Subject: Welding robot on a floor rail

Hello,

We build automatic welding stations for structural steel workshops and sell them through dealers. We need a six-axis arc welding robot that travels on a floor rail beside the beams. We expect to make 300 a year. It is a mid-priced product, so cost matters, but a station that stands still costs our customers more.

The arm carries 6 kg, centred 100 mm ahead of the tool face, and reaches 2 m from its first axis to that face. The tool face follows ISO 9409-1-63-4-M6. Beams lie on trestles, with seams 0.7 to 1.8 m above the floor and up to 1 m beyond the rail's edge. The robot must travel at least 9.5 m, end to end in 30 s, on a strip of floor 13.5 m by 1.5 m. The wire must come back to within 0.5 mm.

We supply the water-cooled 500 A torch, the wire feeder, a laser seam finder, a 15 kg wire spool and the control cabinet, which stands on the floor. The power source with its cooler is also ours: 660 mm long, 310 wide, 750 high without its lifting eyes, and 75 kg. The torch cable must not catch on stiffeners.

The shops are full of spatter and grinding dust. After a year without mains the robot must still know where its axes stand.

Dealers install and service it with hand tools and a hoist for 500 kg, so no single lift may weigh more.

We cut, weld, cast and machine metal ourselves. Our largest milling machine takes pieces up to 2.3 m long, and we have to send castings out for heat treatment.

Regards,
Head of product, welding stations

The designer's answer:

**What the arm has to hold**

The worst static case is the arm stretched out level. With estimated masses, J2 carries (30 × 0.35 + 29 × 0.95 + 7 × 0.8 + 16.5 × 1.4 + 3 × 1.8 + 6 × 2.02) × 9.81 = about 830 N m. The terms are lower arm, elbow, feeder, forearm, wrist and payload. J3 carries about 240 N m in the same pose. J5 carries the payload at 112 + 100 mm: 6 × 9.81 × 0.212 = 12.5 N m.

The links are 800 mm from J2 to J3, then 980 along the forearm with a 215 offset. J2 stands 186 ahead of J1. That reaches 186 + 800 + 1,003 = 1,989 mm to the wrist centre and 2,101 to the tool face.

**How high the arm stands**

The rail's feet end 600 mm from J1, so the farthest seam is 1,600 mm away. The wire tip lies about 626 mm from the wrist centre along the tool axis. Take a seam at 1.8 m with the tool pointing down. If the base stood on the deck, at 440 mm, J2 would be at 870 and the wrist would need 2,102 mm from it. The links give 1,803.

A welded pedestal therefore lifts the base to 1,300 and J2 to 1,730. The same seam now needs 1,576 mm, and one at 0.7 m needs 1,471.

**Where the power source rides**

It could stand on the floor, but then the 500 A lead and both water hoses would flex in the energy chain on every traverse. I put it on the carriage with the wire spool. Its 660 × 310 mm fit on the deck beside the pedestal. The chain carries mains, motor and control leads, and gas. The price is 75 kg more to move, and a work lead that trails to the beam. Dragged over the floor beside the trestles, that lead can trip a fitter or wear through at 500 A. A guided path off the open floor is still missed. The energy chain can't simply take the lead: side by side, the chain's own leads fill 120 of its 125 mm, and this one is 20 thick. Before release a wider chain or a second one has to be worked out, and the lead's way from there to the beam.

**A rail that fits the mill and the hoist**

A single 12 m bed fits neither. Six modules of 2 m do, at about 280 kg each as welded. Each has two 100 × 200 × 6 box tubes on feet 1 m apart. The carriage with the arm weighs about 730 kg. Half of that, plus the arm's overturning moment of about 1,000 N m over 610 mm of guide spacing, gives 5.2 kN on one side. I double it for acceleration. At 10 kN midway between feet a beam sags 0.06 mm.

Guide seats, rack seat and end faces are milled after welding, because welding pulls the frame out of true. Modules are bolted and dowelled, and levelled on jack screws. The guides' butt joints miss the module joints by at least 480 mm.

A 24-tooth, module 3 pinion drives the carriage through a 10:1 gearbox. The motor gives 18.6 × 10 / 0.036 × 0.8 = 4.1 kN. Accelerating 730 kg at 1 m/s² takes only 0.73 kN, so a smaller motor deserves a look. Two buffers at each end absorb the carriage's 91 J and the drive's 10 kN over 40 mm, 491 J in all. They are rated 700 J each.

**Six joints and their drives**

J1 to J3 use cycloidal reducers, whose own bearings carry the links. Rated torque is motor torque times ratio, at 80% and rounded down:

- J1: 7.7 × 111.7 gives 685 N m. It works only against inertia.
- J2: 14.3 × 102.2 gives 1,165 N m, against 830.
- J3: 4.8 × 105 gives 400 N m, against 240.
- J4: 1.27 × 93.3 gives 94 N m. With J5 bent square it sees about the same payload moment as J5.
- J5: 0.32 × 100 gives 25 N m, against 12.5 and about 2 for the wrist's own weight.
- J6: 0.32 × 66.7 gives 17 N m.

Every motor has a brake and an absolute encoder. Hard stops lie two degrees past the limits of J1, J2 and J3. At J2's peak of 3,060 N m the arm's lug presses a polyurethane block at 150 mm radius with 20.4 kN, or 8.5 MPa on its 2,400 mm².

**Keeping the torch cable off the work**

A solid wrist is simpler, but its cable loops round the outside and catches. I take a hollow one. The 26 mm torch cable passes a 50 mm bore at J4, lies between the forearm's two cheeks, and enters the tool flange through a liner 42 mm wide at its narrowest.

This leaves no room for motors in the wrist. Two 100 W motors sit in the forearm and drive flat strain wave units in the cheek ends by toothed belts. J6 continues through spur and bevel gears. Their backlash gives 0.08 / 22 / 2 + 0.02 / 40 = 0.0023 rad at the flange. The wire tip stands 56 mm off the axis, so it can move 0.13 mm.

An 8 mm phenolic disc, plastic bushes and a ceramic dowel keep the welding current off the tool flange.

**Eighteen leads through a turning joint**

All the arm's leads and hoses rise through J1 in a 62 mm liner and fill 39% of it. J1 turns 165° each way. Clamped at the base's foot, they would have about 0.244 m to twist in, which is 676° a metre. Common torsion-rated cable takes 180°.

I use the empty pedestal. A clamp on the J1 axis, 625 mm above the floor, leaves at least 919 mm free: 165 / 0.919 = 180° a metre. That is right at the rating, and an overrun to the hard stop passes it by 2°. With no margin left, J1's limits must be narrowed or leads and hoses with a higher rating chosen. The leads are clamped untwisted at mid-range with 5 mm of slack.

**Castings and plate**

At 300 a year, patterns for sand casting are affordable, and hollow links save machining. Base and turntable are ductile iron, where weight moves least. Lower arm, elbow housing and forearm are A356 aluminium, sand-cast with cores, 1.5° of draft and 3 mm on machined faces. The small wrist body is investment-cast. These four go out for T6. The lower arm has 10 mm walls; J2's full peak at its slimmest section, 140 × 93 mm, gives 20 to 25 MPa in bending, against a yield of 165 and a fatigue strength of about 60. Steel clamp rings spread the reducer screws' load on the aluminium.

Pedestal, deck and guards are cut, bent or welded S235. Motors, reducers, guides, rack, chain, bearings and belts are bought.

**Building and servicing it**

The rail is laid first, then carriage, pedestal, J1 group, lower arm, elbow, forearm and wrist. The leads are threaded through the clamp's rubber insert before they get their plugs, and the clamp enters the pedestal from below. Slots for an 8 mm key set the axes' zeros. Belts tension by sliding their motors. Stop sleeves and buffers are renewed after an overrun.

**Check against the brief**

- Payload: met on static torque at J2, J3 and J5. A load test is still due.
- Reach: met, 2,101 mm to the tool face against 2,000.
- Seams: met, at most 1,576 mm of 1,803 with the tool pointing down.
- Travel: met, 10.6 m between the controller's limits against 9.5. At 500 mm/s that takes about 22 s of the 30.
- Floor: met, about 12.1 × 1.32 m of 13.5 × 1.5.
- Tool face: met only once a ring is in the box. The holes and the 80 mm spigot follow the standard, but the hollow wrist's 50 mm bore replaces its 40 mm recess, and a tool that centres there would find no hold. For such tools each robot is to get a steel ring, 50 mm outside, 40 H7 inside and 38.9 long. It takes the cable liner's place, stands on the bore's shoulder 39 mm down and is held in by the tool. Turned to h6 in an H7 bore, it has at most 0.04 mm of play. The torch centres on the spigot and keeps the liner, and its cable's end fittings must be tried through that.
- Wire within 0.5 mm: to be tested. J6's play takes 0.13 of it. The other joints' and the rail drive's share must be summed first.
- Torch cable: met ahead of the elbow, where it runs inside the arm. How it bends at J5's limits is to be tested. Its twist is too much: J4's 180° and J6's 360° on about 1.1 m make 490° a metre, against the usual 180°. Those limits must shrink, or the torch needs a rotary joint. The seam finder's spiral lead still runs outside the forearm, where it can catch, and must go inside.
- Dust and spatter: to be tested. Seals, covers and a shield along the rail are there for it.
- Memory: met by calculation. A fresh cell's 2,400 mAh at 0.2 mA lasts 12,000 hours, or 16 months.
- Lifts: met. A rail module weighs about 280 kg and the arm about 240, of the 500 allowed.
- Hand tools and standstill: not shown. Hexagon keys free the main units, but repair times and the wrist's pressed bearings must be tried.
- Milling length: met, 2 m of 2.3.
- Cost: not costed. Quotes and shop hours are needed for that.

Weak spots remain. The model doesn't yet have the work lead's guided path, and the loose steel ring for the tool face isn't drawn in it either. J4, J5 and J6 have no hard stops and rely on the controller; they need stops, or limits watched by the safety board. Replacing a lead through J1 means taking off its plug and threading it again. The guide tracks' blind threads leave only about 1.3 mm of steel below them. The wrist lid and bevel ring have close dowel fits that need care in assembly. Possible voids in the base, turntable and connector box castings, and the durability of the whole, need trials.

design.py (build123d, millimetres) builds the pieces and their assembly, and ends with product, the parts list, where each made piece names the folder of its shop programs. Its other words: bodies: what moves as one, the first standing still; joins: how the copies of a body hold; joints: a tree, each at 0 in the pose drawn; stops: copies that meet at the end of a range; couples: gears, screws, belts and cables; cables: drawn only; order: each copy with the way it comes from, and how far; show: about six seconds of the product at work; stands: false if it is held, hung or bolted down; mounted: what a wall, door or bench holds; yearly: how many are made in a year; spec: the ratings, loads, sizes and flows of such a product; drives: what moves each axis; tools: tool points with their payload; unit: two parts of one bought reducer or screw. Part 1 of 6:

FILE: design.py
"""Six-axis hollow-wrist arc welding robot, 6 kg and 2 m, on a pedestal and a floor rail."""

import math
from bisect import bisect
from collections import namedtuple
from functools import cache
from itertools import accumulate

from build123d import *


def polar(radius, angle, centre=(0, 0)):
    return centre[0] + radius * math.cos(math.radians(angle)), centre[1] + radius * math.sin(math.radians(angle))


def ring(circle, count, centre=(0, 0), start=None):
    """Places on a bolt circle; by default they straddle the axes."""
    return [polar(circle / 2, (180 / count if start is None else start) + 360 * k / count, centre) for k in range(count)]


def grid(us, vs):
    return [(u, v) for u in us for v in vs]


def square(width, height, centre=(0, 0)):
    return grid((centre[0] - width / 2, centre[0] + width / 2), (centre[1] - height / 2, centre[1] + height / 2))


# ---- Axes. In every link x points ahead, y to the robot's left, z up.
SHOULDER = (186, 430)  # J2, ahead of J1 and over the base face
LOWER_ARM = 800
ELBOW_OFFSET = 215
FOREARM = 980
FLANGE = 112
POSE = {"J1": -50, "J2": 38, "J3": -3, "J4": 15, "J5": 55, "J6": 0}
LIMITS = {"J1": (-165, 165), "J2": (-80, 135), "J3": (-155, 81), "J4": (-180, 180), "J5": (-130, 130), "J6": (-360, 360)}
CENTRE = (0, 0)

# ---- Shop sizes
STOCK = 3  # on machined faces of sand castings
DRAFT = 1.5
PORT = 6  # grease plugs lie so far under their faces
PLAY = 0.1  # comes off every large pilot
PRESS = 0.01  # comes off the seats of pressed ball bearings
CORD, GROOVE = 2, (3, 1.55)  # O-rings, and the width and depth of their grooves: 22% squeeze, 68% fill
TENSION = 1.5  # a belt's motor slides so far each way
PITCH = {3: 0.5, 4: 0.7, 5: 0.8, 6: 1, 8: 1.25, 10: 1.5, 12: 1.75, 16: 2}
CLEAR = {3: 3.4, 4: 4.5, 5: 5.5, 6: 6.6, 8: 9, 10: 11, 12: 13.5, 16: 18}
HEAD = {3: 5.5, 4: 7, 5: 8.5, 6: 10, 8: 13, 10: 16, 12: 18, 16: 24}  # ISO 4762
KEY = {3: 2.5, 4: 3, 5: 4, 6: 5, 8: 6, 10: 8, 12: 10, 16: 14}
ZERO_KEY = 8  # at each axis's zero, a key of this width slides into a slot on either side of the joint
B688, B6800, B6803, B6813, B6816, B6900 = (8, 16, 5), (10, 19, 5), (17, 26, 5), (65, 85, 10), (80, 100, 10), (10, 22, 6)  # ball bearings

# ---- Base and J1
BASE_FACE = 1300
BASE_SQUARE, BASE_HEIGHT, BASE_FOOT, BASE_DRUM = 370, 170, 22, 380
BASE_BOLTS = square(320, 320)
BASE_DOWELS = grid([170], (-132, 132))
BASE_LIFTING = square(272, 346)
BASE_BACK, BASE_BACK_WIDTH = -200, 250
BASE_RECESS = (100, 6, 14)  # in both sides of the foot: length, depth, height
BOX_DEPTH, BOX_WIDTH, BOX_HEIGHT, BOX_MIDDLE, BOX_WALL, BOX_FOOT = 97, 244, 148, 95, 6, 8
BOX_SCREWS = square(214, 118)
J1_SHELF, J1_SEAT, J1_FACE = 100, 120, 173  # under the shelf, under the carrier, over the case flange
J1_CENTRES, J1_MODULE, J1_TEETH = 105, 2, (26, 79)
J1_MOTOR = (-J1_CENTRES, 0)
J1_GEARS, J1_CEILING = (214, 230), 243
MOTOR_PAD = 272
J1_TUBE, J1_TUBE_TOP, J1_TUBE_SEAL = (70, 66), 158, (85, 7)  # outside and bore, its top over the shelf, its seal's seat
J1_WAY, J1_LINER, J1_BELL = 62, (4, 136), (76, 8, 6)  # the lined bore; the liner's ends; the bell mouth: outside, height, radius
J1_TUBE_SCREWS = ring(92, 4)
# Leads through J1: diameter, and lane in the tube. To the turntable: J1 power and brake, J1 encoder, J2 power and brake, J2 encoder
TABLE_LEADS = [(12, (18, 13)), (7, (-19, 17)), (14, (4, 21)), (7, (-9, 22))]
# The harness's leads: J3 power and encoder, J4 power and encoder, J5, J6, collision sensor, seam finder, earth
HARNESS_LEADS = [(10, (6, 4)), (7, (24, -6)), (8, (17, 0)), (6, (7, -17)), (7, (6, -7)), (7, (15, -11)), (5, (9, -25)), (6, (17, -19)), (3, (26, 3))]
J1_GREASE, J2_GREASE, J3_GREASE = [(38, -84), (-14, -70)], ring(204, 2, SHOULDER), [(0, -75)]  # beside the motors' flanges
J1_DRAIN, J1_DRAIN_FACE = [(0, 110)], -188  # old grease leaves from under the reducer
MOTOR_SEAL, BASE_SEAL, ARM_SEAL = 120, 76, 54  # bores of the face O-rings
BASE_EARTH, ARM_EARTH, DECK_EARTH, FOOT_EARTH = (0, 110), (0, -40), (60, 450), (0, 470)
TRANSPORT_HOLES = [(30, 186), (-2, 186), (-51, 203), (-71, 236)]
FLANK_PANEL, PANEL_FLOOR = [(122, 260, 8), (168, 258, 40), (200, 274, 40), (218, 302, 6), (122, 302, 8)], 93
BARREL_POCKETS = grid((-103, 103), (-20, 20))  # about J2, in the motor's face; a rib stands between each pair

# Cycloidal reducers: flange, pilot and carrier diameters; lengths of pilot, flange and the whole; the two bolt rings (size, circle, count)
Cycloid = namedtuple("Cycloid", "flange pilot carrier behind thick length case_bolts carrier_bolts bore")
RV1 = Cycloid(250, 199, 170, 20, 22, 73, (10, 228, 12), (12, 136, 8), 71)
RV2 = Cycloid(221, 184, 160, 25, 22, 80, (10, 203, 12), (12, 124, 12), 30)
RV3 = Cycloid(159, 133, 110, 17, 18, 62, (6, 147, 16), (10, 78, 9), 22)
O_RING = 6  # up the pilot

# ---- Shoulder, lower arm and elbow
SHOULDER_BARREL, ELBOW_BARREL = 248, 192
J2_MOTOR_FACE, J3_MOTOR_FACE = 108, 78
J2_FACE, J3_FACE = -25, -35
BARREL_END, ARM_NEAR, ARM_SEAT, ARM_FLOOR, ARM_MIDDLE, ARM_FAR = -71, -75, -80, -100, -130, -186
ARM_WALL = 10
ARM_ROWS = [(0, -112, 108, -180, -82, 5), (70, -119, 88, -181, -81, 5), (135, -121, 61, -181, -81, 5), (190, -121, 47, -181, -81, 5),
            (300, -121, 32, -179, -82, 5), (410, -119, 25, -177, -83, 5), (540, -115, 25, -176, -83, 5), (640, -111, 29, -176, -83, 5),
            (725, -102, 44, -176, -82, 5), (LOWER_ARM, -76, 72, -174, -82, 5)]
ARM_PLUGS = [(-45, 182), (-42, 600)]
ARM_PLUG_FACE, ARM_RIB = -84, (25, -45)  # the rib behind the J2 lug: width and top
ARM_LUG, LUG_WALL = -4, -104  # the lug's top, and the inside of the wall under it
ARM_CLIP_HOLES = square(32, 20, (-76, 126))
CLAMP_RING = 6  # steel rings spread the carrier screws' preload to about 100 MPa on the casting
ARM_FEET = [(-98, 0), (98, 0), (-60, LOWER_ARM), (60, LOWER_ARM)]
# The controller brakes each axis to rest at its limits. Two degrees on lie the hard stops: sleeved pins at J1 and J3, buffers at J2.
# Sleeves and buffers are renewed after an overrun
J1_PIN, J1_SLEEVE, J1_LUG = (20, 60), (28, 19.6, 24), 18  # the pin shears at about 290 kN; the turntable's lug: half width
J1_STOP, J1_PIN_TOP = [(144, 0)], BASE_HEIGHT + J1_SLEEVE[2]
J1_PIN_FOOT, J1_LEDGE = J1_PIN_TOP - J1_PIN[1], J1_PIN_TOP + 4  # the raw ledge that braces the lug passes over the pin
# A J2 buffer bears 8.5 MPa at the drive's peak, and takes the arm's 375 J at full speed with 2.8 J/cm3
J2_PAD, J2_PAD_FOOT, J2_PAD_SCREWS = (40, 65, 60), 5, grid([0], (-18, 18))  # depth, width, and height with its steel foot
J2_LUG, J2_LUG_FACES = (150, 22), (-5, 21)  # the arm's lug: radius and half depth; its faces, in degrees ahead of the arm
J2_ENDS = {side: Pos(SHOULDER[0], 0, SHOULDER[1]) * Rot(0, limit + 2 * side + face, 0) for side, limit, face in zip((-1, 1), LIMITS["J2"], J2_LUG_FACES)}
J2_PAD_LINE = BARREL_END + J2_PAD[1] / 2
J2_STOPS = [Plane(end * Pos(side * J2_PAD[2], J2_PAD_LINE, J2_LUG[0]) * Rot(0, 0, side * DRAFT) * Rot(0, -90 * side, 0)) for side, end in J2_ENDS.items()]
J3_PIN, STOP_SLEEVE, J3_STOP_FACE, J3_BOSS = (16, 60), (24, 15.6, 12), -66, 40
J3_PIN_FOOT = J3_STOP_FACE - STOP_SLEEVE[2] + J3_PIN[1]
J3_LUG, J3_LUG_ANGLE = (100, 8.5), -75  # the arm's lug: radius and half width; its place round the hub
J3_STOPS = [polar(J3_LUG[0], J3_LUG_ANGLE + limit + past) for limit, past in zip(LIMITS["J3"], (-14, 13.5))]
Hub = namedtuple("Hub", "centre outside pocket lid screws reducer")
ARM_HUBS = [Hub(CENTRE, 244, 172, 204, 190, RV2), Hub((0, LOWER_ARM), 166, 118, 142, 131, RV3)]
ARM_GREASE = [hub.centre for hub in ARM_HUBS]
NECK_HALF, NECK_WALL = 68, 9
FEEDER_PAD = 108
FEEDER_PAD_SCREWS = grid((-20, 40), (-26, 26))
GROMMETS = [(178, 80), (114, 44)]
GROMMET, GROMMET_FACE = (32, 25), 65  # hole and bore
HARNESS, HOSE = 28, 34  # arm harness and weld hose, over their sleeves
GLAND, HOSE_GLAND = (36, HARNESS), (42, HOSE)
CLAMP_WAYS, BUNDLE_CLAMP_FOOT, BUNDLE_CLAMP = (-88, -108), 251, (26, 18)  # for harness and hose, round J1 on the turntable; their rings' height and slope
BUNDLE_CLAMPS = [polar(146, way) for way in CLAMP_WAYS]
LID_HARNESS, LID_HOSE = (26, 0), (-26, 0)
J4_AXIS = (0, ELBOW_OFFSET)
J4_BARREL, J4_BACK, J4_WALL, J4_SEAT, J4_MOUTH, J4_FACE = 198, 192, 250, 266, 323, 326
J4_FIXED, J4_OUTPUT = 140, 170  # rings of the size 40 strain wave unit
J4_FIXED_SCREWS, J4_OUTPUT_SCREWS = ring(122, 12), ring(156, 12)
J4_RING = (137, 107)  # the clamp ring under the fixed screws' heads
J4_FLEX, J4_CAM, J4_SEALS = 101.6, (272, 290), (106, 72)  # the flexspline's diameter; the cam's ends; the O-rings behind and ahead
J4_BOSS, J4_BEARING = 234, 246  # the wall's boss holds a lip seal and the front input bearing
J4_GREASE = [Plane((260, *J4_AXIS), z_dir=(0, *polar(1, angle))) for angle in (120, 210)]
J4_PLATE, J4_SHOULDER, J4_COVER, J4_COVER_SEAT, J4_NUT_BAR = 10, 2, 31, 12, 8
J4_PLATE_SCREWS, J4_DOWELS = ([polar(85, a) for a in angles] for angles in ((0, 60, 120, 180, 215, 310), (150, 335)))
J4_DOWEL_SLOT = (5.02, 0.5)  # the plate's second dowel hole is a slot that points at the first: width, and room each way
J4_COVER_SCREWS = [polar(59, 110), polar(59, 250), (133, 39), (133, -39)]
J4_MOTOR = (133.4, 0)  # for a 485 belt
J4_TEETH = (30, 56)
J4_SHAFT, J4_TUBE, TOOL_BORE = 65, 55, 50
J4_SHAFT_SEAL, J4_TUBE_SEAL = (J4_SHAFT, 80, 8), (J4_TUBE, 68, 8)
J4_LAND = (J4_CAM[1] - J4_FACE - 2, J4_CAM[1] - J4_FACE + 16)  # the tube is hardened and plunge-ground here for its seal, which runs at 7.2 m/s
J4_RAMP = [(J4_TUBE / 2 - 0.3, J4_LAND[0] - 2), (J4_TUBE / 2, J4_LAND[0])]

# ---- Forearm, from the wrist centre
COLLAR_WEB, COLLAR_SKIRT, ROOT, TUBE_FLANGE = 4, 16, 172, 84
FOREARM_FACE = J4_FACE + COLLAR_WEB - FOREARM
FORK_START, CHEEK_IN, CHEEK_OUT, CHEEK_END = -428, 59, 88, 43
ROOT_ROWS = [(-638, -85, 85, -85, 85, 2), (-612, -79, 79, -79, 79, 2.2), (-570, -72, 73, -73, 73, 3.2),
             (-510, -63, 70, -73, 73, 4.2), (-460, -53, 72, -77, 77, 4.8), (-418, -40, 76, -82, 82, 5)]
ROOT_WALL, CHEEK_WALL = 7, 7
CHEEK_PLUGS = [(-70, 6), (-240, 28), (-380, -6)]
WRIST_MOTOR_HEIGHT, WRIST_MOTOR_FACE, MOTOR_PLATE = 46, 84, 4
MOTOR_ROOM_END = -271  # leaves room for the J6 motor's plugs and the bend of its lead
WRIST_BELTS = {"J5": 840, "J6": 740}  # HTD 5M
BELT_PITCH, BELT_WIDTH, WRIST_TEETH = 5, 9, 18
WRIST_SIDES = {"J5": "-Y", "J6": "+Y"}
WRIST_SPANS = {j: (length - WRIST_TEETH * BELT_PITCH) / 2 for j, length in WRIST_BELTS.items()}
WRIST_MOTORS = {j: (-math.sqrt(span ** 2 - WRIST_MOTOR_HEIGHT ** 2), WRIST_MOTOR_HEIGHT) for j, span in WRIST_SPANS.items()}
PLATE_SCREWS = [(-33, 0), (33, 0)]
WAVE_FLANGE, WAVE_BODY, WAVE_OUT, WAVE_SEAT, WAVE_TOP = 70, 56, 63, 68, 93  # flat size 20 strain wave units, 70 x 30
WAVE_FLEX, WAVE_HUB, WAVE_BORE = 50.8, 78, 16  # the flexspline's diameter; the inner face and the bore of its output flange
WAVE_SCREWS, WAVE_OUTPUT_SCREWS = ring(64, 12), ring(30, 8)
COVER_SCREWS = [(-418, 72), (-418, -8), (-344, -33), (-222, -7), (-222, 59), (-90, -22), (-90, 43)]
COVER_BOSSES = (140, 180, 270, 280, 85, 263, 85)  # the way from each screw to the wall
COVER_EAR = [(23, -44, 6.5), (18, -34, 8)]  # the screw at the wrist stands on an ear, clear of the reducer
COVER_HOLES = [*COVER_SCREWS, COVER_EAR[0][:2]]
COVER_HIGH, COVER_LOW, COVER_WALL, COVER_SEAT = 32, 27, 4, 12

# ---- Wrist inside
WRIST_RING, WRIST_BACK, WRIST_FRONT, WRIST_HALF = 116, 58, 99, 57
WRIST_LID, SPUR_FLOOR, PINION_FLOOR = 51, 42, 31.5
SPUR_MODULE, SPUR_TEETH = 1, (66, 44)
BEVEL_MODULE, BEVEL_TEETH, BEVEL_FACE = 2, (20, 40), 8
BEVEL_APEX = SPUR_MODULE * sum(SPUR_TEETH) / 2
J6_BEARING, J6_SEAT = (70, 100, 13), 86
WRIST_FACE, NIP = 97.8, 0.2  # the bearing stands proud and centres its retainer, which clamps it with this gap left
RETAINER_SCREWS = ring(108, 8)
LID_DOWELS = grid([27], (-34.5, 34.5))
LID_SCREWS = [polar(39, a) for a in (80, 150, 210, 280)] + [polar(28, a, (BEVEL_APEX, 0)) for a in (-70, 70)]
LID_GREASE, RING_GREASE = [(72, 0)], [(80, 0)]
TOOL_CIRCLE, TOOL_SPIGOT = 63, 80  # ISO 9409-1-63-4-M6, centred on its 80 h8 spigot; the hollow wrist's bore takes the place of the 40 recess
TOOL_SCREWS = ring(TOOL_CIRCLE, 4)
GEAR_SCREWS, GEAR_DOWEL = ring(TOOL_CIRCLE, 8), [polar(TOOL_CIRCLE / 2, 180)]
TOOL_DOWEL = [polar(TOOL_CIRCLE / 2, 0)]
INPUT_COVER, INPUT_BOSS, PULLEY_FLANGE = 97, 98, 98.5
STUB_BEARING, PULLEY_BEARING = 72, 91  # on either side of the wave generator
STUB_SEAT, STUB_FLOAT = 16.02, 0.2  # the 688's outer ring slides in a greased 16 G7 seat in the flexspline, so far off its shoulder
WAVE_STUB = (9.02, 83, 90)  # the input pulley's seat in the wave generator: diameter, from, to
SPUR_FACE = (43, 50)
PINION_BORE, PINION_SEAT, DRIVE_HEXAGON = 16, 16.04, 11
DRIVE_BEARING, DRIVE_SHOULDER = 36.7, WRIST_LID - 0.3
SHIM = 0.5  # behind each bevel gear, picked at assembly to set the mesh
IDLER_BEARINGS = (PINION_FLOOR - 4, SPUR_FACE[1] + 0.5)
FLANGE_SEAL, FLANGE_BACK, FLANGE_NECK, NECK_SEAL = 65.5, 66, 70, (50, 58, 4)  # a lip seal runs on the flange's neck
LINER_BORE, LINER_THROAT, LINER_COLLAR = 46, 42, 53
RETAINER_FRONT = 106

# ---- Servo motors: flange, its thickness, pilot, bolt circle and size, lengths to the brake, the encoder and the end, encoder cap, shaft and its length, plug, bearings
Servo = namedtuple("Servo", "flange plate pilot circle bolt stack body length cap shaft reach plug race")
SERVO_180 = Servo(180, 18, 114.3, 200, 12, 112, 150, 190, 124, 35, 65, 36, (35, 62, 14))
SERVO_130 = Servo(130, 12, 110, 145, 8, 106, 141, 184, 84, 22, 57, 28, (25, 47, 12))
SERVO_130_SHORT = SERVO_130._replace(stack=86, body=120, length=158, cap=104)
SERVO_60 = Servo(60, 7, 50, 70, 5, 70, 98, 122, 56, 14, 30, 12, (15, 28, 7))
SERVO_40 = Servo(40, 5, 30, 46, 4, 56, 84, 104, 36, 8, 25, 4, (8, 16, 5))

# ---- Equipment on the arm
BRACKET_PAD, BRACKET_SCREWS = 262, grid((-12, 14), [55])
FEEDER_SHEET, FEEDER_HALF, FEEDER_BODY = 5, 70, (-165, 47, 152, 304)
CROSSBARS, CROSSBAR = (-162, -98), (20, 30)
CROSSBAR_SCREWS, FEEDER_SCREWS = grid(CROSSBARS, (84, 95)), grid(CROSSBARS, (-36, 36))
FEED_ROLLS, WIRE_LINE = (-103, -33), 236
# Current, water out and back, gas and the feeder's lead: diameter, lane in the J1 tube, socket on the feeder's base
WELD_LINES = [(20, (-13, 1), (-36, 133)), (8, (-21, -13), (10, 133)), (8, (-13, -21), (30, 133)), (8, (-4, -13), (-10, 133)), (8, (-2, -24), (-60, 133))]
FEEDER_SOCKETS = 76
TOOL_SCREW_SEAT, BUSH_FLANGE, TOOL_WASHER = 168, 3, (12, 6.4, 1.6)  # tightened to 6 N m, which puts 80 MPa on the bushes
REGISTER = 3  # flange and torch mount reach so far into the insulating disc
INSULATOR, MOUNT, MOUNT_END, MOUNT_FLAT, MOUNT_SOCKET = 8, 88, 200, -42, (78, 14)
SENSOR_ARM_SCREWS, SENSOR_SCREWS, SENSOR_SHEET = grid([0], (140, 168)), grid((-52, 20), (298, 314, 330)), 10
SENSOR_PAD, SENSOR_PAD_AT = (104, 60, 3), (-16, 314)  # with the bushes it insulates the seam finder from its arm
SENSOR_BUSH, SENSOR_WASHER = (5, 7, 12, 13, 2), (10, 5.3, 1)  # the bush: screw, hole, length, flange and its thickness
SENSOR_FACE = MOUNT_FLAT - SENSOR_SHEET - SENSOR_PAD[2]
NECK_BEND = (528, 60, 35)  # where the swan neck bends, its radius and angle
ELBOW_CLIP, FOREARM_CLIP, CLIP_HEIGHT = (258, 0, ELBOW_OFFSET + 96.8), (-200, -74, 67.2), 52

# ---- Rail, carriage and pedestal, in the shop's frame
RAIL, MODULE = (-10720, 1280), 2000  # six welded modules, each milled in one set-up, bolted and dowelled together
MODULES = list(range(RAIL[0] + MODULE // 2, RAIL[1], MODULE))
# After welding, both end faces are milled to length (+-0.05) and square with the seats of guides and rack, and all holes are measured from those faces.
# The rail is levelled on its jack screws, then grouted and anchored.
FOOT_PLATE, BEAM, BEAM_Y, TIE, TRACK = (160, (-600, 720), 12), (100, 200, 6), 300, (100, 60, 5), (60, 20)
DATUM_EDGE = 5  # guides and rack lie against a shoulder of this height
ANCHORS, JACKS = grid((-45, 45), (-560, 455)), grid([0], (-560, 425))
BEAM_TOP = FOOT_PLATE[2] + BEAM[1]
JOINT_PLATE, JOINT_STOCK, JOINT_DOWELS = 20, 5, grid((-150, 150), [80])  # as faced; what is left on for facing
TRACK_LENGTH = MODULE - 6  # tracks and shields stand back from the end faces
JOINT_SCREWS, JOINT_THREADS = (grid([y], (45, 120)) for y in (200, -200))  # two screws go in from either side of a joint
TIE_PITCH = (MODULE - 2 * JOINT_PLATE - TIE[0]) // 2
TIES, FEET = ([x + u for x in MODULES for u in places] for places in ((-TIE_PITCH, 0, TIE_PITCH), (-MODULE // 4, MODULE // 4)))
RAIL_COVERS = [x + TIE_PITCH * (k + 0.5) for x in MODULES for k in (-1, 0)]
RAIL_COVER, TIE_SCREWS = (TIE_PITCH - 24, 540, 4), square(52, 400)  # its long edges lie on the beams
RAIL_COVER_SCREWS = square(TIE_PITCH - 52, 400)
SHIELD, SHIELD_Y = (TRACK_LENGTH, 293, 30, 5), -400  # length, height, flange, sheet
GUIDE_Y, GUIDE_FOOT, GUIDE = 305, BEAM_TOP + TRACK[1], (34, 29)  # size 35 profile guide
GUIDE_LENGTHS, GUIDE_PITCH = (3520, 1440), 80
TRACK_SCREWS, GUIDE_SCREWS, SHORT_GUIDE_SCREWS = (grid(range((GUIDE_PITCH - length) // 2, length // 2, GUIDE_PITCH), [0]) for length in (MODULE, *GUIDE_LENGTHS))
# The two rows of guides start from opposite ends, so that their joints miss the modules' joints and each other
GUIDES = [(end + way * GUIDE_LENGTHS[0] * (k + 0.5), way * GUIDE_Y) for end, way in zip(RAIL, (1, -1)) for k in range(3)]
SHORT_GUIDES = [(end - way * GUIDE_LENGTHS[1] / 2, way * GUIDE_Y) for end, way in zip(RAIL[::-1], (1, -1))]
BLOCK, BLOCK_SCREWS, BLOCKS = (110, 100, 48), square(62, 82), grid((-160, 160, 830), (-GUIDE_Y, GUIDE_Y))
SADDLE, SADDLE_FOOT, DECK_SEAT = (90, 110, 141), GUIDE_FOOT + BLOCK[2], 1  # saddles and hangers stand on seats milled into the deck
DECK_FOOT, DECK_TOP, DECK = SADDLE_FOOT + SADDLE[2] - DECK_SEAT, 440, (-230, 900, -410, 560)
DECK_SCREW_SEAT = DECK_TOP - 12
BUFFER, BUFFER_HEIGHT, END_PLATE = (80, 80), 350, 25  # each pair takes the carriage at full speed and thrust in 40 mm
RAIL_TRAVEL = (RAIL[0] + BUFFER[1] - BLOCKS[0][0] + SADDLE[0] / 2, RAIL[1] - BUFFER[1] - BLOCKS[-1][0] - SADDLE[0] / 2)
RACK_MODULE, RACK_TEETH, PINION_TEETH, RACK_BACK, RACK_SIZE, RACK_BAR = 3, 212, 24, 355, 29, (40, 30)  # teeth on each rail module; they are straight
RACK_PITCH = RACK_MODULE * math.pi
RAIL_DRIVE = (450, RACK_BACK + RACK_SIZE - RACK_MODULE + RACK_MODULE * PINION_TEETH / 2)
RACK_START, RACK_LENGTH = RAIL_DRIVE[0] - 1184 * RACK_PITCH, RACK_TEETH * RACK_PITCH
RACK_BARS = [k * RACK_LENGTH for k in range(len(MODULES))]
BAR_SCREWS, RACK_SEAT = grid([124 + 250 * k for k in range(8)], [11]), 20
RACK_SCREWS = [(start + x, y) for start in RACK_BARS for x, y in BAR_SCREWS]
GEARBOX_SCREWS, GEARBOX_PILOT, GEARBOX_HEIGHT, SUN_SCREW = square(216, 90), 130, 180, -40
PINION_FOOT, PINION_WASHER = BEAM_TOP + 1, (45, 8)
HANGER, HANGERS, HANGER_SCREWS = (40, 160, 80), [(RAIL_DRIVE[0] + x, RAIL_DRIVE[1]) for x in (-150, 150)], grid([0], (-55, 0, 55))
DRIVE_PLATE, DRIVE_TOP = (-170, 170, -87, 93), DECK_FOOT + DECK_SEAT - HANGER[2]  # about the pinion's axis
DRIVE_FOOT, GEARBOX_END = DRIVE_TOP - 20, PINION_FOOT + 1 - DRIVE_TOP
# The energy chain glides: its upper run comes down from a lowered tow point and slides on the lower run, and beyond the anchor on rails of the same height
Chain = namedtuple("Chain", "width height inside pitch radius links")
CHAIN, CHAIN_Y = Chain(141, 50, (125, 35), 56, 200, 132), 640
TROUGH, GLIDE_RAIL = (MODULE - 2, 150, 125, 2), (MODULE // 2 - 2, 144, 80, 2)  # length, width, height, sheet; length, width, its channel's width, sheet
CHAIN_BRACKET, CHAIN_SCREWS, CHAIN_SEATS = (96, 6), grid([0], (-20, 20)), (-50, 50)  # length and floor; each foot has two pairs of threads
CHAIN_ANCHOR, RESTING_LINKS = FEET[5] + CHAIN_SEATS[1], 14  # so many links never leave the trough's floor
GLIDE_RAILS = [x + MODULE // 4 for x in FEET[:5]]
FOOT_THREADS = [(x, y) for x in CHAIN_SEATS for _, y in CHAIN_SCREWS]
TROUGH_SCREWS = [(x + side * MODULE // 4, y) for side in (-1, 1) for x, y in FOOT_THREADS]
GLIDE_SCREWS = [(x, y) for x, y in TROUGH_SCREWS if abs(x) < GLIDE_RAIL[0] / 2]
TROUGH_SLOTS, GLIDE_SLOTS = ([[(x - 3, y, 5), (x + 3, y, 5)] for x, y in places] for places in (TROUGH_SCREWS, GLIDE_SCREWS))
TOW_X, TOW_PLATE, TOW_SHELF = 200, (100, 8, 10), 214  # width, sheet, bend radius; the height of the chain's moving end
TOW_START, TOW_LEG, TOW_END, TOW_SCREWS = 460, 548, CHAIN_Y + 72, square(60, 40, (TOW_X, 495))
MESH_BAR, MESH_BAR_AT, MESH_BAR_SCREWS = (380, 40, 20), (RAIL_DRIVE[0], 525), grid((-175, -50, 50, 175), [0])  # carries the two screws that set the pinion's mesh
COLUMN, COLUMN_WALL, PEDESTAL_FOOT, PEDESTAL_PLATE = 352, 8, 430, 30
PEDESTAL_TOP, PEDESTAL_NOTCH = 28, (-84, -16, 14)  # the top as faced; a notch in the foot's edge: its ends and depth
COLUMN_HEIGHT = BASE_FACE - DECK_TOP - PEDESTAL_PLATE - PEDESTAL_TOP
PEDESTAL_SCREWS = square(396, 396) + [(0, -198), (0, 198), (198, 0), (-198, 0)]
PEDESTAL_WAY, PEDESTAL_LEDGE = 260, -70  # the opening in deck and foot; the foot's ledge over it carries the twist bracket
# The twist clamp holds the fixed ends of all leads through J1, on its axis and low in the pedestal
PipeClamp = namedtuple("PipeClamp", "bore length height width centres gap plate")
TWIST_CLAMP = PipeClamp(76.1, 121, 93, 30, 94, 0.8, 3)  # DIN 3015-1, group 7
TWIST_TOP, TWIST_INSERT, TWIST_COLLAR, LANE_SPREAD = 625, 80, (100, 4), 1.25  # the insert: its top, free diameter and collar; the lanes fan out to its holes
TWIST_FOOT = TWIST_TOP - TWIST_COLLAR[1] - TWIST_CLAMP.width
TWIST_CLAMP_SCREWS = grid((-TWIST_CLAMP.centres / 2, TWIST_CLAMP.centres / 2), [TWIST_FOOT + TWIST_CLAMP.width / 2])
TWIST_BRACKET, TWIST_BRACKET_END, TWIST_BRACKET_SCREWS = (130, 8, 10), -125, grid((-40, 40), [-100])  # width, sheet, bend radius
DROP, DROP_CLAMP_AT, DROP_CLAMP = 42, (-135, 0), (45, 25)  # the leads that drop from the sockets into the pedestal: their bundle, its clamp's place, height and slope
LUBRICATOR_SCREWS = grid([-110], (32, 168))
SWITCH_AT, SWITCH_PLATE_SCREWS, SWITCH_SCREWS = -170, grid((-20, 110), [DECK_TOP - 10]), grid((40, 62), [312])
HOME_DOG, HOME_DOG_AT = (60, 25, 10), (-5000, 293)  # the switch passes 3 over it
SWITCH_MIDDLE, SWITCH_WIDTH = 51, 16
SWITCH_PLATE_EYE = ([(112, 376)], 14)
LIMIT_DOG, RUN_OUT = (120, 50, 10), 50  # only the end dogs reach the limit switch, so far before the buffers; the controller's limits lie 30 further in
LIMIT_DOGS = [end + SWITCH_AT + SWITCH_MIDDLE + way * (LIMIT_DOG[0] / 2 - RUN_OUT) for end, way in zip(RAIL_TRAVEL, (-1, 1))]
WELDER, COOLER_HEIGHT, WELDER_HEIGHT, WELDER_AT = (560, 300), 242, 738, (250, -220)
PANEL_FACE = Plane((WELDER[0], 0, 548), (-42, 0, 142.5), (142.5, 0, 42)) * Pos(74, 0, 0)
WELDER_SCREWS = grid([-14], (-60, 0)) + grid((60, 480), [164])
COMMAND_SOCKET = (130, 320)  # on the power source's inner side
SPOOL_AT, SPOOL_SCREWS = (560, 130), square(240, 150)
Connector = namedtuple("Connector", "centre flange hood insert screws")
SIGNAL_SOCKET = Connector((72, 0), (43, 93), (43, 73), (34, 64), square(32, 83))  # size 10B
POWER_SOCKET = Connector((-28, 24), (140, 43), (120, 43), (111, 34), square(130, 32))  # size 24B
BOARD, BOARD_AT, BOARD_SCREWS, SPACER = (110, 52, 1.6), (-26, -31), square(100, 42), 10
BOARD_PLUGS, CELL, CELL_PEGS = grid(range(-33, 34, 11), [-20]), (0, 15), [(-23.24, 6), (23.24, -6)]
PINION_GUARD, GUARD_SCREWS = (230, 117, BEAM_TOP - 14, 2), grid((-60, 60), [DRIVE_TOP - 10])  # width, depth, underside, sheet
GUARD_WING = (61, BEAM_TOP + RACK_SIZE + 3)  # its sides reach so far over the rack, from this height
COLUMN_BEND, COLUMN_WINDOW = 10, (-128, -68, 30, 100, 6)  # the window is kept out of the bend

# ---- Small pieces
BACKLASH = 0.02  # of the module, on each gear
# In mm on each gear after the J6 reducer, 8 minutes of arc at the flange in all. The hobbed spur pair runs free with its centres 0.11 out; the bevels are lapped.
SPUR_BACKLASH, BEVEL_BACKLASH = 0.04, 0.01
KEYS = {22: (6, 2.5, 2.8), 32: (10, 3, 3.3), 35: (10, 3, 3.3)}  # DIN 6885: width, height over the shaft, depth in the hub
Pinion = namedtuple("Pinion", "module teeth face hub length bore screw")
RAIL_PINION, J1_PINION = Pinion(RACK_MODULE, PINION_TEETH, 30, 56, 56, 32, 8), Pinion(J1_MODULE, J1_TEETH[0], 17, 40, 37, SERVO_130.shaft, 6)
J1_WHEEL, J1_WHEEL_SCREWS = 15, ring(100, 6)
PULLEY_WIDTH, PULLEY_HUB, OUTER_FLANGE, J4_PULLEYS = 11, 8, 3, 179
TOOTH_DEPTH, TOOTH_ROOT, TOOTH_TIP, TOOTH_FLARE = 2.2, 1.6, 0.5, 7  # HTD 5M groove, ISO 13050: depth, root and tip radii, flank angle
LID_SHEET = 3
HARNESS_BRACKET = (-22, 70, 44, 70, 5)
HARNESS_POST = [(70, 14, 2), (92, 14, 3), (86, 42, 30), (64, 53, 3), (64, 108, 6), (24, 108, 3), (24, 170, 6), (2, 170, 6), (2, 108, 3), (-22, 108, 6)]
TIE_SLOTS = [[(x, z, 2.5), (x, z + 10, 2.5)] for x, z in ((-8, 80), (48, 80), (13, 146))]
FEEDER_SKIRT, FEEDER_GUARD = (-182, -84, 76), (72, 148, 182)
GUARD_STEP = (120, 154)  # lets the J4 belt cover come off


# ======== Outlines and features. A way ("+Z", "-Y") is the side that a face looks to; (u, v) are the other two axes in x, y, z order.

# Each machined feature is cut from the piece in hand and listed, so that its program takes the same numbers.
Cut = namedtuple("Cut", "kind way level where d depth more")
CUTS = []
AXIS = Plane.XY


def sign(way):
    return 1 if way[0] == "+" else -1


def spot(way, level, u=0, v=0):
    return Vector({"X": (level, u, v), "Y": (u, level, v), "Z": (u, v, level)}[way[1]])


def facing(way, level, where=CENTRE):
    """The plane at that level that looks that way, with its origin at where. A slanted way is given as a plane."""
    if isinstance(way, Plane):
        return way.offset(level)
    return Plane(spot(way, level, *where), spot(way, 0, 1, 0), spot(way, sign(way)))


def corners(points):
    """The corner circles (u, v, radius) of a counter-clockwise polygon with rounded corners; hollow corners get a negative radius."""
    circles = []
    for before, (u, v, radius), after in zip(points[-1:] + points, points, points[1:] + points[:1]):
        a, b = (Vector(p[0] - u, p[1] - v).normalized() for p in (before, after))
        centre = Vector(u, v) + (a + b) * (radius / abs(a.cross(b).Z))
        circles.append((centre.X, centre.Y, math.copysign(radius, b.cross(a).Z)))
    return circles


def oblong(u0, u1, v0, v1, radius):
    return corners([(u0, v0, radius), (u1, v0, radius), (u1, v1, radius), (u0, v1, radius)])


def centred(width, height, radius, centre=CENTRE):
    return oblong(centre[0] - width / 2, centre[0] + width / 2, centre[1] - height / 2, centre[1] + height / 2, radius)


def slot(centre, width):
    """For a part that slides to tension its belt."""
    return [(centre[0] + side * TENSION, centre[1], width / 2) for side in (-1, 1)]


def inset(circles, by):
    return [(u, v, r - by) for u, v, r in circles]


def wrap(circles):
    """The arcs (centre, radius, first angle, sweep) that a band makes, laid counter-clockwise round the circles."""
    normals = [math.degrees(math.atan2(b[1] - a[1], b[0] - a[0]) - math.acos((a[2] - b[2]) / math.dist(a[:2], b[:2])))
               for a, b in zip(circles, circles[1:] + circles[:1])]
    return [((u, v), r, came, (goes - came) % 360 if r > 0 else -((came - goes) % 360))
            for (u, v, r), came, goes in zip(circles, normals[-1:] + normals, normals)]


def band(circles, way="+Z", level=0):
    """That band as a face."""
    arcs = [[spot(way, level, *polar(r, first + sweep * part, centre)) for part in (0, 0.5, 1)] for centre, r, first, sweep in wrap(circles)]
    edges = [edge for a, b in zip(arcs, arcs[1:] + arcs[:1]) for edge in (Edge.make_three_point_arc(*a), Edge.make_line(a[2], b[0]))]
    return Face(Wire(edges))


def prism(circles, way, low, high, mode=Mode.ADD):
    return extrude(band(circles, way, low), high - low, spot(way, 1), mode=mode)


def polygon_prism(points, way, low, high, mode=Mode.ADD):
    return extrude(Face(Wire.make_polygon([spot(way, low, *p) for p in points])), high - low, spot(way, 1), mode=mode)


def block(x0, x1, y0, y1, z0, z1, mode=Mode.ADD):
    with Locations((x0, y0, z0)):
        return Box(x1 - x0, y1 - y0, z1 - z0, align=Align.MIN, mode=mode)


def slab(circles, way, levels, widest, edge=0, draft=DRAFT):
    """A cast lump through the levels: the outline lies at widest and leans in from there; its narrow ends are rounded by edge."""
    lump = Solid.make_loft([band(inset(circles, abs(level - widest) * math.tan(math.radians(draft))), way, level).outer_wire() for level in levels], ruled=True)
    ends = [e for e in lump.edges() for level in {levels[0], levels[-1]} - {widest} if abs(e.center().dot(spot(way, 1)) - level) < 1e-3]
    return lump.fillet(edge, ends) if edge else lump


def spun(profile, at=AXIS, mode=Mode.ADD):
    """Revolves a half section of (radius, height) or (radius, height, corner radius) about the plane's normal."""
    half = Face(Wire.make_polygon([(p[0], 0, p[1]) for p in profile]))
    for radius, height, corner in [p for p in profile if len(p) > 2]:
        half = half.fillet_2d(corner, [half.vertices().sort_by_distance((radius, 0, height))[0]])
    if at is AXIS and mode != Mode.PRIVATE:
        CUTS.append(Cut("turn", "+Z", 0, [p[:2] for p in profile], 0, 0, {"hollow": mode == Mode.SUBTRACT, "radii": {p[:2]: p[2] for p in profile if len(p) > 2}}))
    return revolve(at * half, Axis(at.origin, at.z_dir), mode=mode)


def sleeve(outside, bore, low, high, lead=0, at=AXIS, mode=Mode.ADD):
    """A disc, pin or ring with lead-in chamfers."""
    a, b = outside / 2, bore / 2
    outer = [(a - lead, low), (a, low + lead), (a, high - lead), (a - lead, high)] if lead else [(a, low), (a, high)]
    inner = [(b + lead, high), (b, high - lead), (b, low + lead), (b + lead, low)] if lead and bore else [(b, high), (b, low)]
    return spun(outer + inner, at, mode)


def section(x, y0, y1, z0, z1, n, mid):
    """The outline across a flowing link at x. n: 2 is an ellipse, 6 nearly square. Both halves lean in from the parting at mid."""
    y, half, edges = (y0 + y1) / 2, (y1 - y0) / 2, []
    for high in (z1 - mid, z0 - mid):
        lean = math.tan(math.radians(DRAFT + 0.5)) * abs(high)
        turns = [k * math.pi / 400 for k in range(401)]
        rise = [abs(math.sin(t)) ** (2 / n) if 0 < k < 400 else 0 for k, t in enumerate(turns)]
        fine = [Vector(x, y + (half - lean * r) * math.copysign(abs(math.cos(t)) ** (2 / n), math.cos(t)), mid + high * r) for t, r in zip(turns, rise)]
        run = [0, *accumulate((b - a).length for a, b in zip(fine, fine[1:]))]
        steps = [(bisect(run, s := run[-1] * k / 12) - 1, s) for k in range(1, 12)]
        points = [fine[0], *(fine[i] + (fine[i + 1] - fine[i]) * ((s - run[i]) / (run[i + 1] - run[i])) for i, s in steps), fine[-1]]
        ways = [Vector(0, -lean, way * high).normalized() * (run[-1] / 12) for way in (1, -1)]
        edges.append(Edge.make_spline(points, ways, parameters=list(range(13)), scale=False))
    return Wire(edges)


def flowing(rows, mid, at, count=15):
    """A smooth solid along the plane's x through rows (x, y0, y1, z0, z1, n), lofted at even steps on curves that never overshoot them."""
    rates = [[(v - u) / (b[0] - a[0]) for u, v in zip(a, b)] for a, b in zip(rows, rows[1:])]
    slopes = [rates[0], *([2 * p * q / (p + q) if p * q > 0 else 0 for p, q in zip(a, b)] for a, b in zip(rates, rates[1:])), rates[-1]]
    sections = []
    for i in range(count):
        x = rows[0][0] + (rows[-1][0] - rows[0][0]) * i / (count - 1)
        k = min(bisect([r[0] for r in rows], x), len(rows) - 1) - 1
        h = rows[k + 1][0] - rows[k][0]
        t = (x - rows[k][0]) / h
        row = [(1 + 2 * t) * (1 - t) ** 2 * a + t * (1 - t) ** 2 * h * p + t * t * (3 - 2 * t) * b + t * t * (t - 1) * h * q
               for a, b, p, q in zip(rows[k], rows[k + 1], slopes[k], slopes[k + 1])]
        sections.append(at * section(*row, mid))
    return Solid.make_loft(sections)


def barrel(side, at):
    """A cast drum with flat ends."""
    return spun([(0, side[0][1]), *side, (0, side[-1][1])], at, Mode.PRIVATE)


def blended(part, body, radius):
    """Adds the body, with a fillet where it meets what is there."""
    add(body)
    fillet(part.edges(Select.NEW), radius)


def hollow(rows, wall):
    return [(x, y0 + wall, y1 - wall, z0 + wall, z1 - wall, n) for x, y0, y1, z0, z1, n in rows]


UPRIGHT = Plane((0, 0, 0), (0, 0, 1), (0, 1, 0))  # rows of (z, x0, x1, y0, y1)
AHEAD = Plane((0, 0, 0), (1, 0, 0), (0, -1, 0))  # rows of (x, z0, z1, -y1, -y0)


def sunk(cut, profile):
    CUTS.append(cut)
    tool = spun(profile, mode=Mode.PRIVATE)
    add([facing(cut.way, cut.level, p) * tool for p in cut.where], mode=Mode.SUBTRACT)


def point(d, angle=140):
    """The length of a drill's point."""
    return d / 2 / math.tan(math.radians(angle / 2))


def drilled(way, level, where, d, depth, angle=140):
    sunk(Cut("drill", way, level, where, d, depth, {}), [(0, 0), (d / 2, 0), (d / 2, -depth), (0, -depth - point(d, angle))])


def tapped(way, level, where, d, depth):
    core, deep = round(d - PITCH[d] + 0.001, 1), depth + 2 * PITCH[d]
    sunk(Cut("tap", way, level, where, d, depth, {"core": core, "deep": deep}),
         [(0, 0), (d / 2, 0), (d / 2, -depth), (core / 2, -depth), (core / 2, -deep), (0, -deep - point(core))])

def reamed(way, level, where, d, depth):
    core, deep = d - 0.2, depth + 1
    sunk(Cut("ream", way, level, where, d, depth, {"core": core, "deep": deep}),
         [(0, 0), (d / 2, 0), (d / 2, -depth), (core / 2, -depth), (core / 2, -deep), (0, -deep - point(core))])


def ported(way, level, where, d, depth):
    """A sunk thread, drilled in the raw casting."""
    drilled(way, level + sign(way) * 3 * STOCK, where, 16, 3 * STOCK + PORT, 118)
    tapped(way, level - sign(way) * PORT, where, d, depth)


def grooved(way, level, where, bore):
    """The groove of a face O-ring with that bore."""
    middle, (width, depth) = (bore + CORD) / 2, GROOVE
    sunk(Cut("ring", way, level, where, 2 * middle, depth, {"width": width}), [(middle + side * width / 2, z) for side, z in ((-1, 0), (1, 0), (1, -depth), (-1, -depth))])


def counterbored(way, level, where, d, depth):
    sunk(Cut("counterbore", way, level, where, d, depth, {}), [(0, 0), (d / 2, 0), (d / 2, -depth), (0, -depth)])


def countersunk(way, level, where, d):
    sunk(Cut("countersink", way, level, where, d, d / 2, {}), [(0, 0), (d / 2, 0), (0, -d / 2)])


def bored(way, level, floor, centre, d, cored=0, lead=0, fit=False):
    """A round seat from level down to floor; cored is the diameter that is open already, lead its lead-in chamfer."""
    depth = abs(level - floor)
    mouth = [(d / 2 + lead, 0), (d / 2, -lead)] if lead else [(d / 2, 0)]
    sunk(Cut("bore", way, level, [centre], d, depth, {"cored": cored, "lead": lead, "fit": fit}), [(0, 0), *mouth, (d / 2, -depth), (0, -depth)])


def spotfaced(way, level, centre, d, cored=0, stock=2 * STOCK, island=0):
    sunk(Cut("bore", way, level + sign(way) * stock, [centre], d, stock, {"cored": cored, "island": island}), [(island / 2, 0), (d / 2, 0), (d / 2, -stock), (island / 2, -stock)])


def pocketed(way, level, floor, circles, kind="pocket"):
    CUTS.append(Cut(kind, way, level, circles, 0, abs(level - floor), {}))
    prism(circles, way, min(level, floor), max(level, floor), Mode.SUBTRACT)


def zero_slot(way, level, centre, angle, inner, outer, depth=ZERO_KEY / 2):
    """For the key that sets an axis's zero; it is cut in the same set-up as the reducer's seat."""
    pocketed(way, level, level - sign(way) * depth, [(*polar(radius, angle, centre), ZERO_KEY / 2) for radius in (inner, outer)])


def faced(way, level, circles, stock=2 * STOCK):
    """An open face: nothing stands beside it that the cutter could touch."""
    pocketed(way, level + sign(way) * stock, level, circles, "face")


def sided(axis, low, high, circles):
    """A tall face that is cut with the cutter's side, half from each end."""
    CUTS.extend(Cut("side", way + axis, level, circles, 0, (high - low) / 2 + 0.5, {}) for way, level in (("-", low), ("+", high)))
    prism(circles, "+" + axis, low, high, Mode.SUBTRACT)


def features(make):
    """A piece, and the machined features that it has."""
    CUTS.clear()
    return make(), list(CUTS)


def moved(points, centre):
    return [(u + centre[0], v + centre[1]) for u, v in points]


# ======== Castings: each has a skin with its machining stock and draft, and a room with its core prints.

@cache
def base_skin():
    with BuildPart() as part:
        top = BASE_HEIGHT + STOCK
        spun([(0, -STOCK), (BASE_DRUM / 2, -STOCK), (BASE_DRUM / 2 - 4, top, 8), (0, top)])
        add(slab(oblong(BASE_BACK - 5.5, -100, -BASE_BACK_WIDTH / 2, BASE_BACK_WIDTH / 2, 6), "+Z", (-STOCK, top), -STOCK, draft=1.1))
        add(slab(centred(BASE_SQUARE, BASE_SQUARE, 20), "+Z", (-STOCK, BASE_FOOT + STOCK), -STOCK, edge=3))
    return part.part


@cache
def base_room():
    with BuildPart() as part:
        wall = BASE_DRUM / 2 - 12
        spun([(0, -40), (wall - 18, -40), (wall - 14, -STOCK), (wall - 14, 16, 4), (wall, 26, 6), (wall - 2, J1_SHELF + 4, 10), (100, J1_SHELF + 4, 6),
              (90, J1_SHELF - STOCK, 6), (31, J1_SHELF - STOCK), (31, J1_SEAT + STOCK), (78, J1_SEAT + STOCK), (82, J1_SEAT + 7), (96, J1_SEAT + 7, 3), (102, J1_SEAT - 4, 4),
              (wall - 2, J1_SEAT - 4, 10), (wall - 3, BASE_HEIGHT - 10, 10), (128, BASE_HEIGHT - 10, 4), (128, BASE_HEIGHT), (124, 205), (0, 205)])
        add(slab(oblong(-85, 85, 34, 88, 14), "+X", (BASE_BACK - 30, -120), BASE_BACK - 30))
        add(slab(oblong(BASE_BACK - 60, BASE_BACK - STOCK, -104, 104, 12), "+Z", (-STOCK, 110), -STOCK))
        for low, high in ((52, J1_SHELF + 2), (J1_SEAT - 2, 142)):
            add(slab(oblong(-111, 111, low, high, 8), "+X", (BASE_BACK + 10, -110), -110, edge=5))
        add(slab(oblong(129, 190, -24, 24, 8), "+Z", (126, BASE_HEIGHT - 4), BASE_HEIGHT - 4, edge=4), mode=Mode.SUBTRACT)  # carries the stop pin
        sleeve(22, 0, -BASE_DRUM / 2, -80, at=facing("+Y", 0, J1_DRAIN[0]), mode=Mode.SUBTRACT)  # carries the drain
    return part.part


def make_base():
    size, circle, count = RV1.carrier_bolts
    with BuildPart() as part:
        add(base_skin())
        add(base_room(), mode=Mode.SUBTRACT)
        ported("-Z", 0, BASE_LIFTING, 10, BASE_FOOT + 2)
        faced("-Z", 0, oblong(BASE_BACK - 15, 200, -200, 200, 10))
        spotfaced("-Z", J1_SHELF, CENTRE, 190, cored=56, stock=4)
        bored("-Z", J1_SHELF, J1_SEAT + 4, CENTRE, RV1.bore, cored=56)
        drilled("-Z", J1_SHELF, ring(circle, count), CLEAR[size], 25)
        tapped("-Z", J1_SHELF, J1_TUBE_SCREWS, 5, 12)
        reamed("-Z", 0, BASE_DOWELS, 12, BASE_FOOT + 6)
        drilled("-Z", 0, BASE_BOLTS, CLEAR[16], BASE_FOOT + 5)
        for side in (-1, 1):
            pocketed("-Z", 0, BASE_RECESS[2], centred(BASE_RECESS[0], 20, 7, (0, side * (BASE_SQUARE / 2 - BASE_RECESS[1] + 10))))
        faced("+Z", BASE_HEIGHT, oblong(BASE_BACK - 15, 195, -195, 195, 10))
        bored("+Z", J1_SEAT + 8, J1_SEAT + 4, CENTRE, 204, cored=150)
        bored("+Z", J1_SEAT + 4, J1_SEAT, CENTRE, RV1.carrier, cored=56, lead=1)
        counterbored("+Z", BASE_FOOT + 5, BASE_BOLTS, 32, 5)
        bored("+Z", BASE_HEIGHT, J1_PIN_FOOT, *J1_STOP, J1_PIN[0] - 2 * PRESS, lead=0.5, fit=True)
        zero_slot("+Z", BASE_HEIGHT, CENTRE, -90, 162, 190)
        grooved("+Z", J1_SEAT, [CENTRE], BASE_SEAL)
        grooved("-Z", J1_SHELF, [CENTRE], BASE_SEAL)
        sided("Z", 0, BASE_HEIGHT, oblong(BASE_BACK - 24, BASE_BACK, -140, 140, 10))
        tapped("-X", BASE_BACK, [*moved(BOX_SCREWS, (0, BOX_MIDDLE)), BASE_EARTH], 6, 14)
        tapped("-Y", J1_DRAIN_FACE, J1_DRAIN, 16, 18)
        drilled("-Y", J1_DRAIN_FACE + 20, J1_DRAIN, 12, 136)
    return part.part


FLANK_ROWS = [(168, 50, 206, -52, 96, 4), (222, 70, 207, -55, 100, 4.5), (270, 86, 224, -56, 100, 4.5), (320, 92, 250, -56, 98, 4.5),
              (375, 90, 284, -56, 96, 4.5), (420, 90, 300, -56, 96, 4.5)]


@cache
def turntable_skin():
    with BuildPart() as part:
        radius = SHOULDER_BARREL / 2
        spun([(0, 120), (170, 120), (165, 252, 12), (0, 257)])
        blended(part, flowing(FLANK_ROWS, 0, UPRIGHT, 9), 20)
        blended(part, slab(oblong(-174, -37, 166, MOTOR_PAD + 7, 14), "+Y", (-74, 0, 74), 0, edge=11), 16)
        blended(part, barrel([(radius - 2, BARREL_END - STOCK), (radius, 0), (radius - 3, J2_MOTOR_FACE + STOCK, 6)], facing("+Y", 0, SHOULDER)), 20)
        polygon_prism([(-200, 100), (200, 100), (200, 171.8), (0, 168.2), (-200, 171.8)], "+X", -250, 250, Mode.SUBTRACT)
        add(slab(oblong(-60, 28, 220, BRACKET_PAD + 5, 8), "+Y", (-20, 0, 80), 0, edge=4))
        add(slab(corners(FLANK_PANEL), "+Y", (PANEL_FLOOR, 130), 130, edge=3, draft=3), mode=Mode.SUBTRACT)
        for place in moved(BARREL_POCKETS, SHOULDER):
            add(slab(centred(14, 32, 5, place), "+Y", (J2_MOTOR_FACE - 5, J2_MOTOR_FACE + 5), J2_MOTOR_FACE + 5, edge=2, draft=5), mode=Mode.SUBTRACT)
        face, tip = J2_PAD[2] + J2_PAD_LINE * math.tan(math.radians(DRAFT)), sum(J2_LUG) + 8
        niche = corners([(-70, radius - 1, 5), (face + 2, radius - 1, 5), (face + 2, tip, 5), (-70, tip + 60, 5)])  # the front buffer stands inside the flank
        add(J2_ENDS[1] * slab(niche, "+Y", (BARREL_END - 10, 0), 0, draft=-DRAFT), mode=Mode.SUBTRACT)
        for (side, end), root in zip(J2_ENDS.items(), (70, 26)):  # the buffers' seats: a bracket behind, a wall from barrel to drum in front
            outline = [(side * x, z, 5) for x, z in ((face, 90), (face + root, 80), (face + 24, tip + 3 * side), (face, tip + 3 * side))][::side]
            add(end * slab(corners(outline), "+Y", (BARREL_END + 0.5, 0, 12), 0, edge=1))
    return part.part


@cache
def turntable_rooms():
    with BuildPart() as under:
        spun([(0, 120), (157, 128), (161, 165), (160.5, 200), (156, 240, 12), (128, 242, 8), (126, J1_FACE - STOCK), (96, J1_FACE - STOCK), (96, 202), (117, 202, 6),
              (117, J1_CEILING, 6), (62, J1_CEILING, 4), (60, J1_GEARS[1] + 2), (36, J1_GEARS[1] + 2), (36, 315), (0, 318)])
        add(slab(oblong(136, 192, -30, 70, 16), "+Z", (J1_FACE - 1, 226), J1_FACE - 1, edge=8))
        block(-180, -100, -J1_LUG, J1_LUG, J1_FACE - STOCK, 260, Mode.SUBTRACT)  # meets the J1 stop pin
        prism(oblong(-40, 40, J1_LEDGE, 260, 8), "+X", -180, -100, Mode.SUBTRACT)
        spun([(0, 204), (32, 204), (32, 260, 3), (48, 260, 3), (48, 315), (0, 318)], facing("+Z", 0, J1_MOTOR))
    with BuildPart() as shoulder:
        spun([(0, -115), (106, -115), (109, -60), (109, J2_FACE - STOCK), (89, J2_FACE - STOCK), (89, 8), (110, 20, 10), (108, 62, 10), (84, 74, 6), (82, 92, 6),
              (54, 92), (54, 105), (52, 150), (0, 150)], facing("+Y", 0, SHOULDER))
    with BuildPart() as flank:
        add(slab(corners([(104, 262, 12), (156, 262, 12), (142, 304, 12), (104, 308, 12)]), "+Y", (-125, -60, 30), -60, edge=6))
        add(slab(corners([(105, 256, 12), (198, 250, 12), (219, 299, 12), (105, 307, 12)]), "+Y", (14, 80), 14, edge=6))
    return under.part, shoulder.part, flank.part
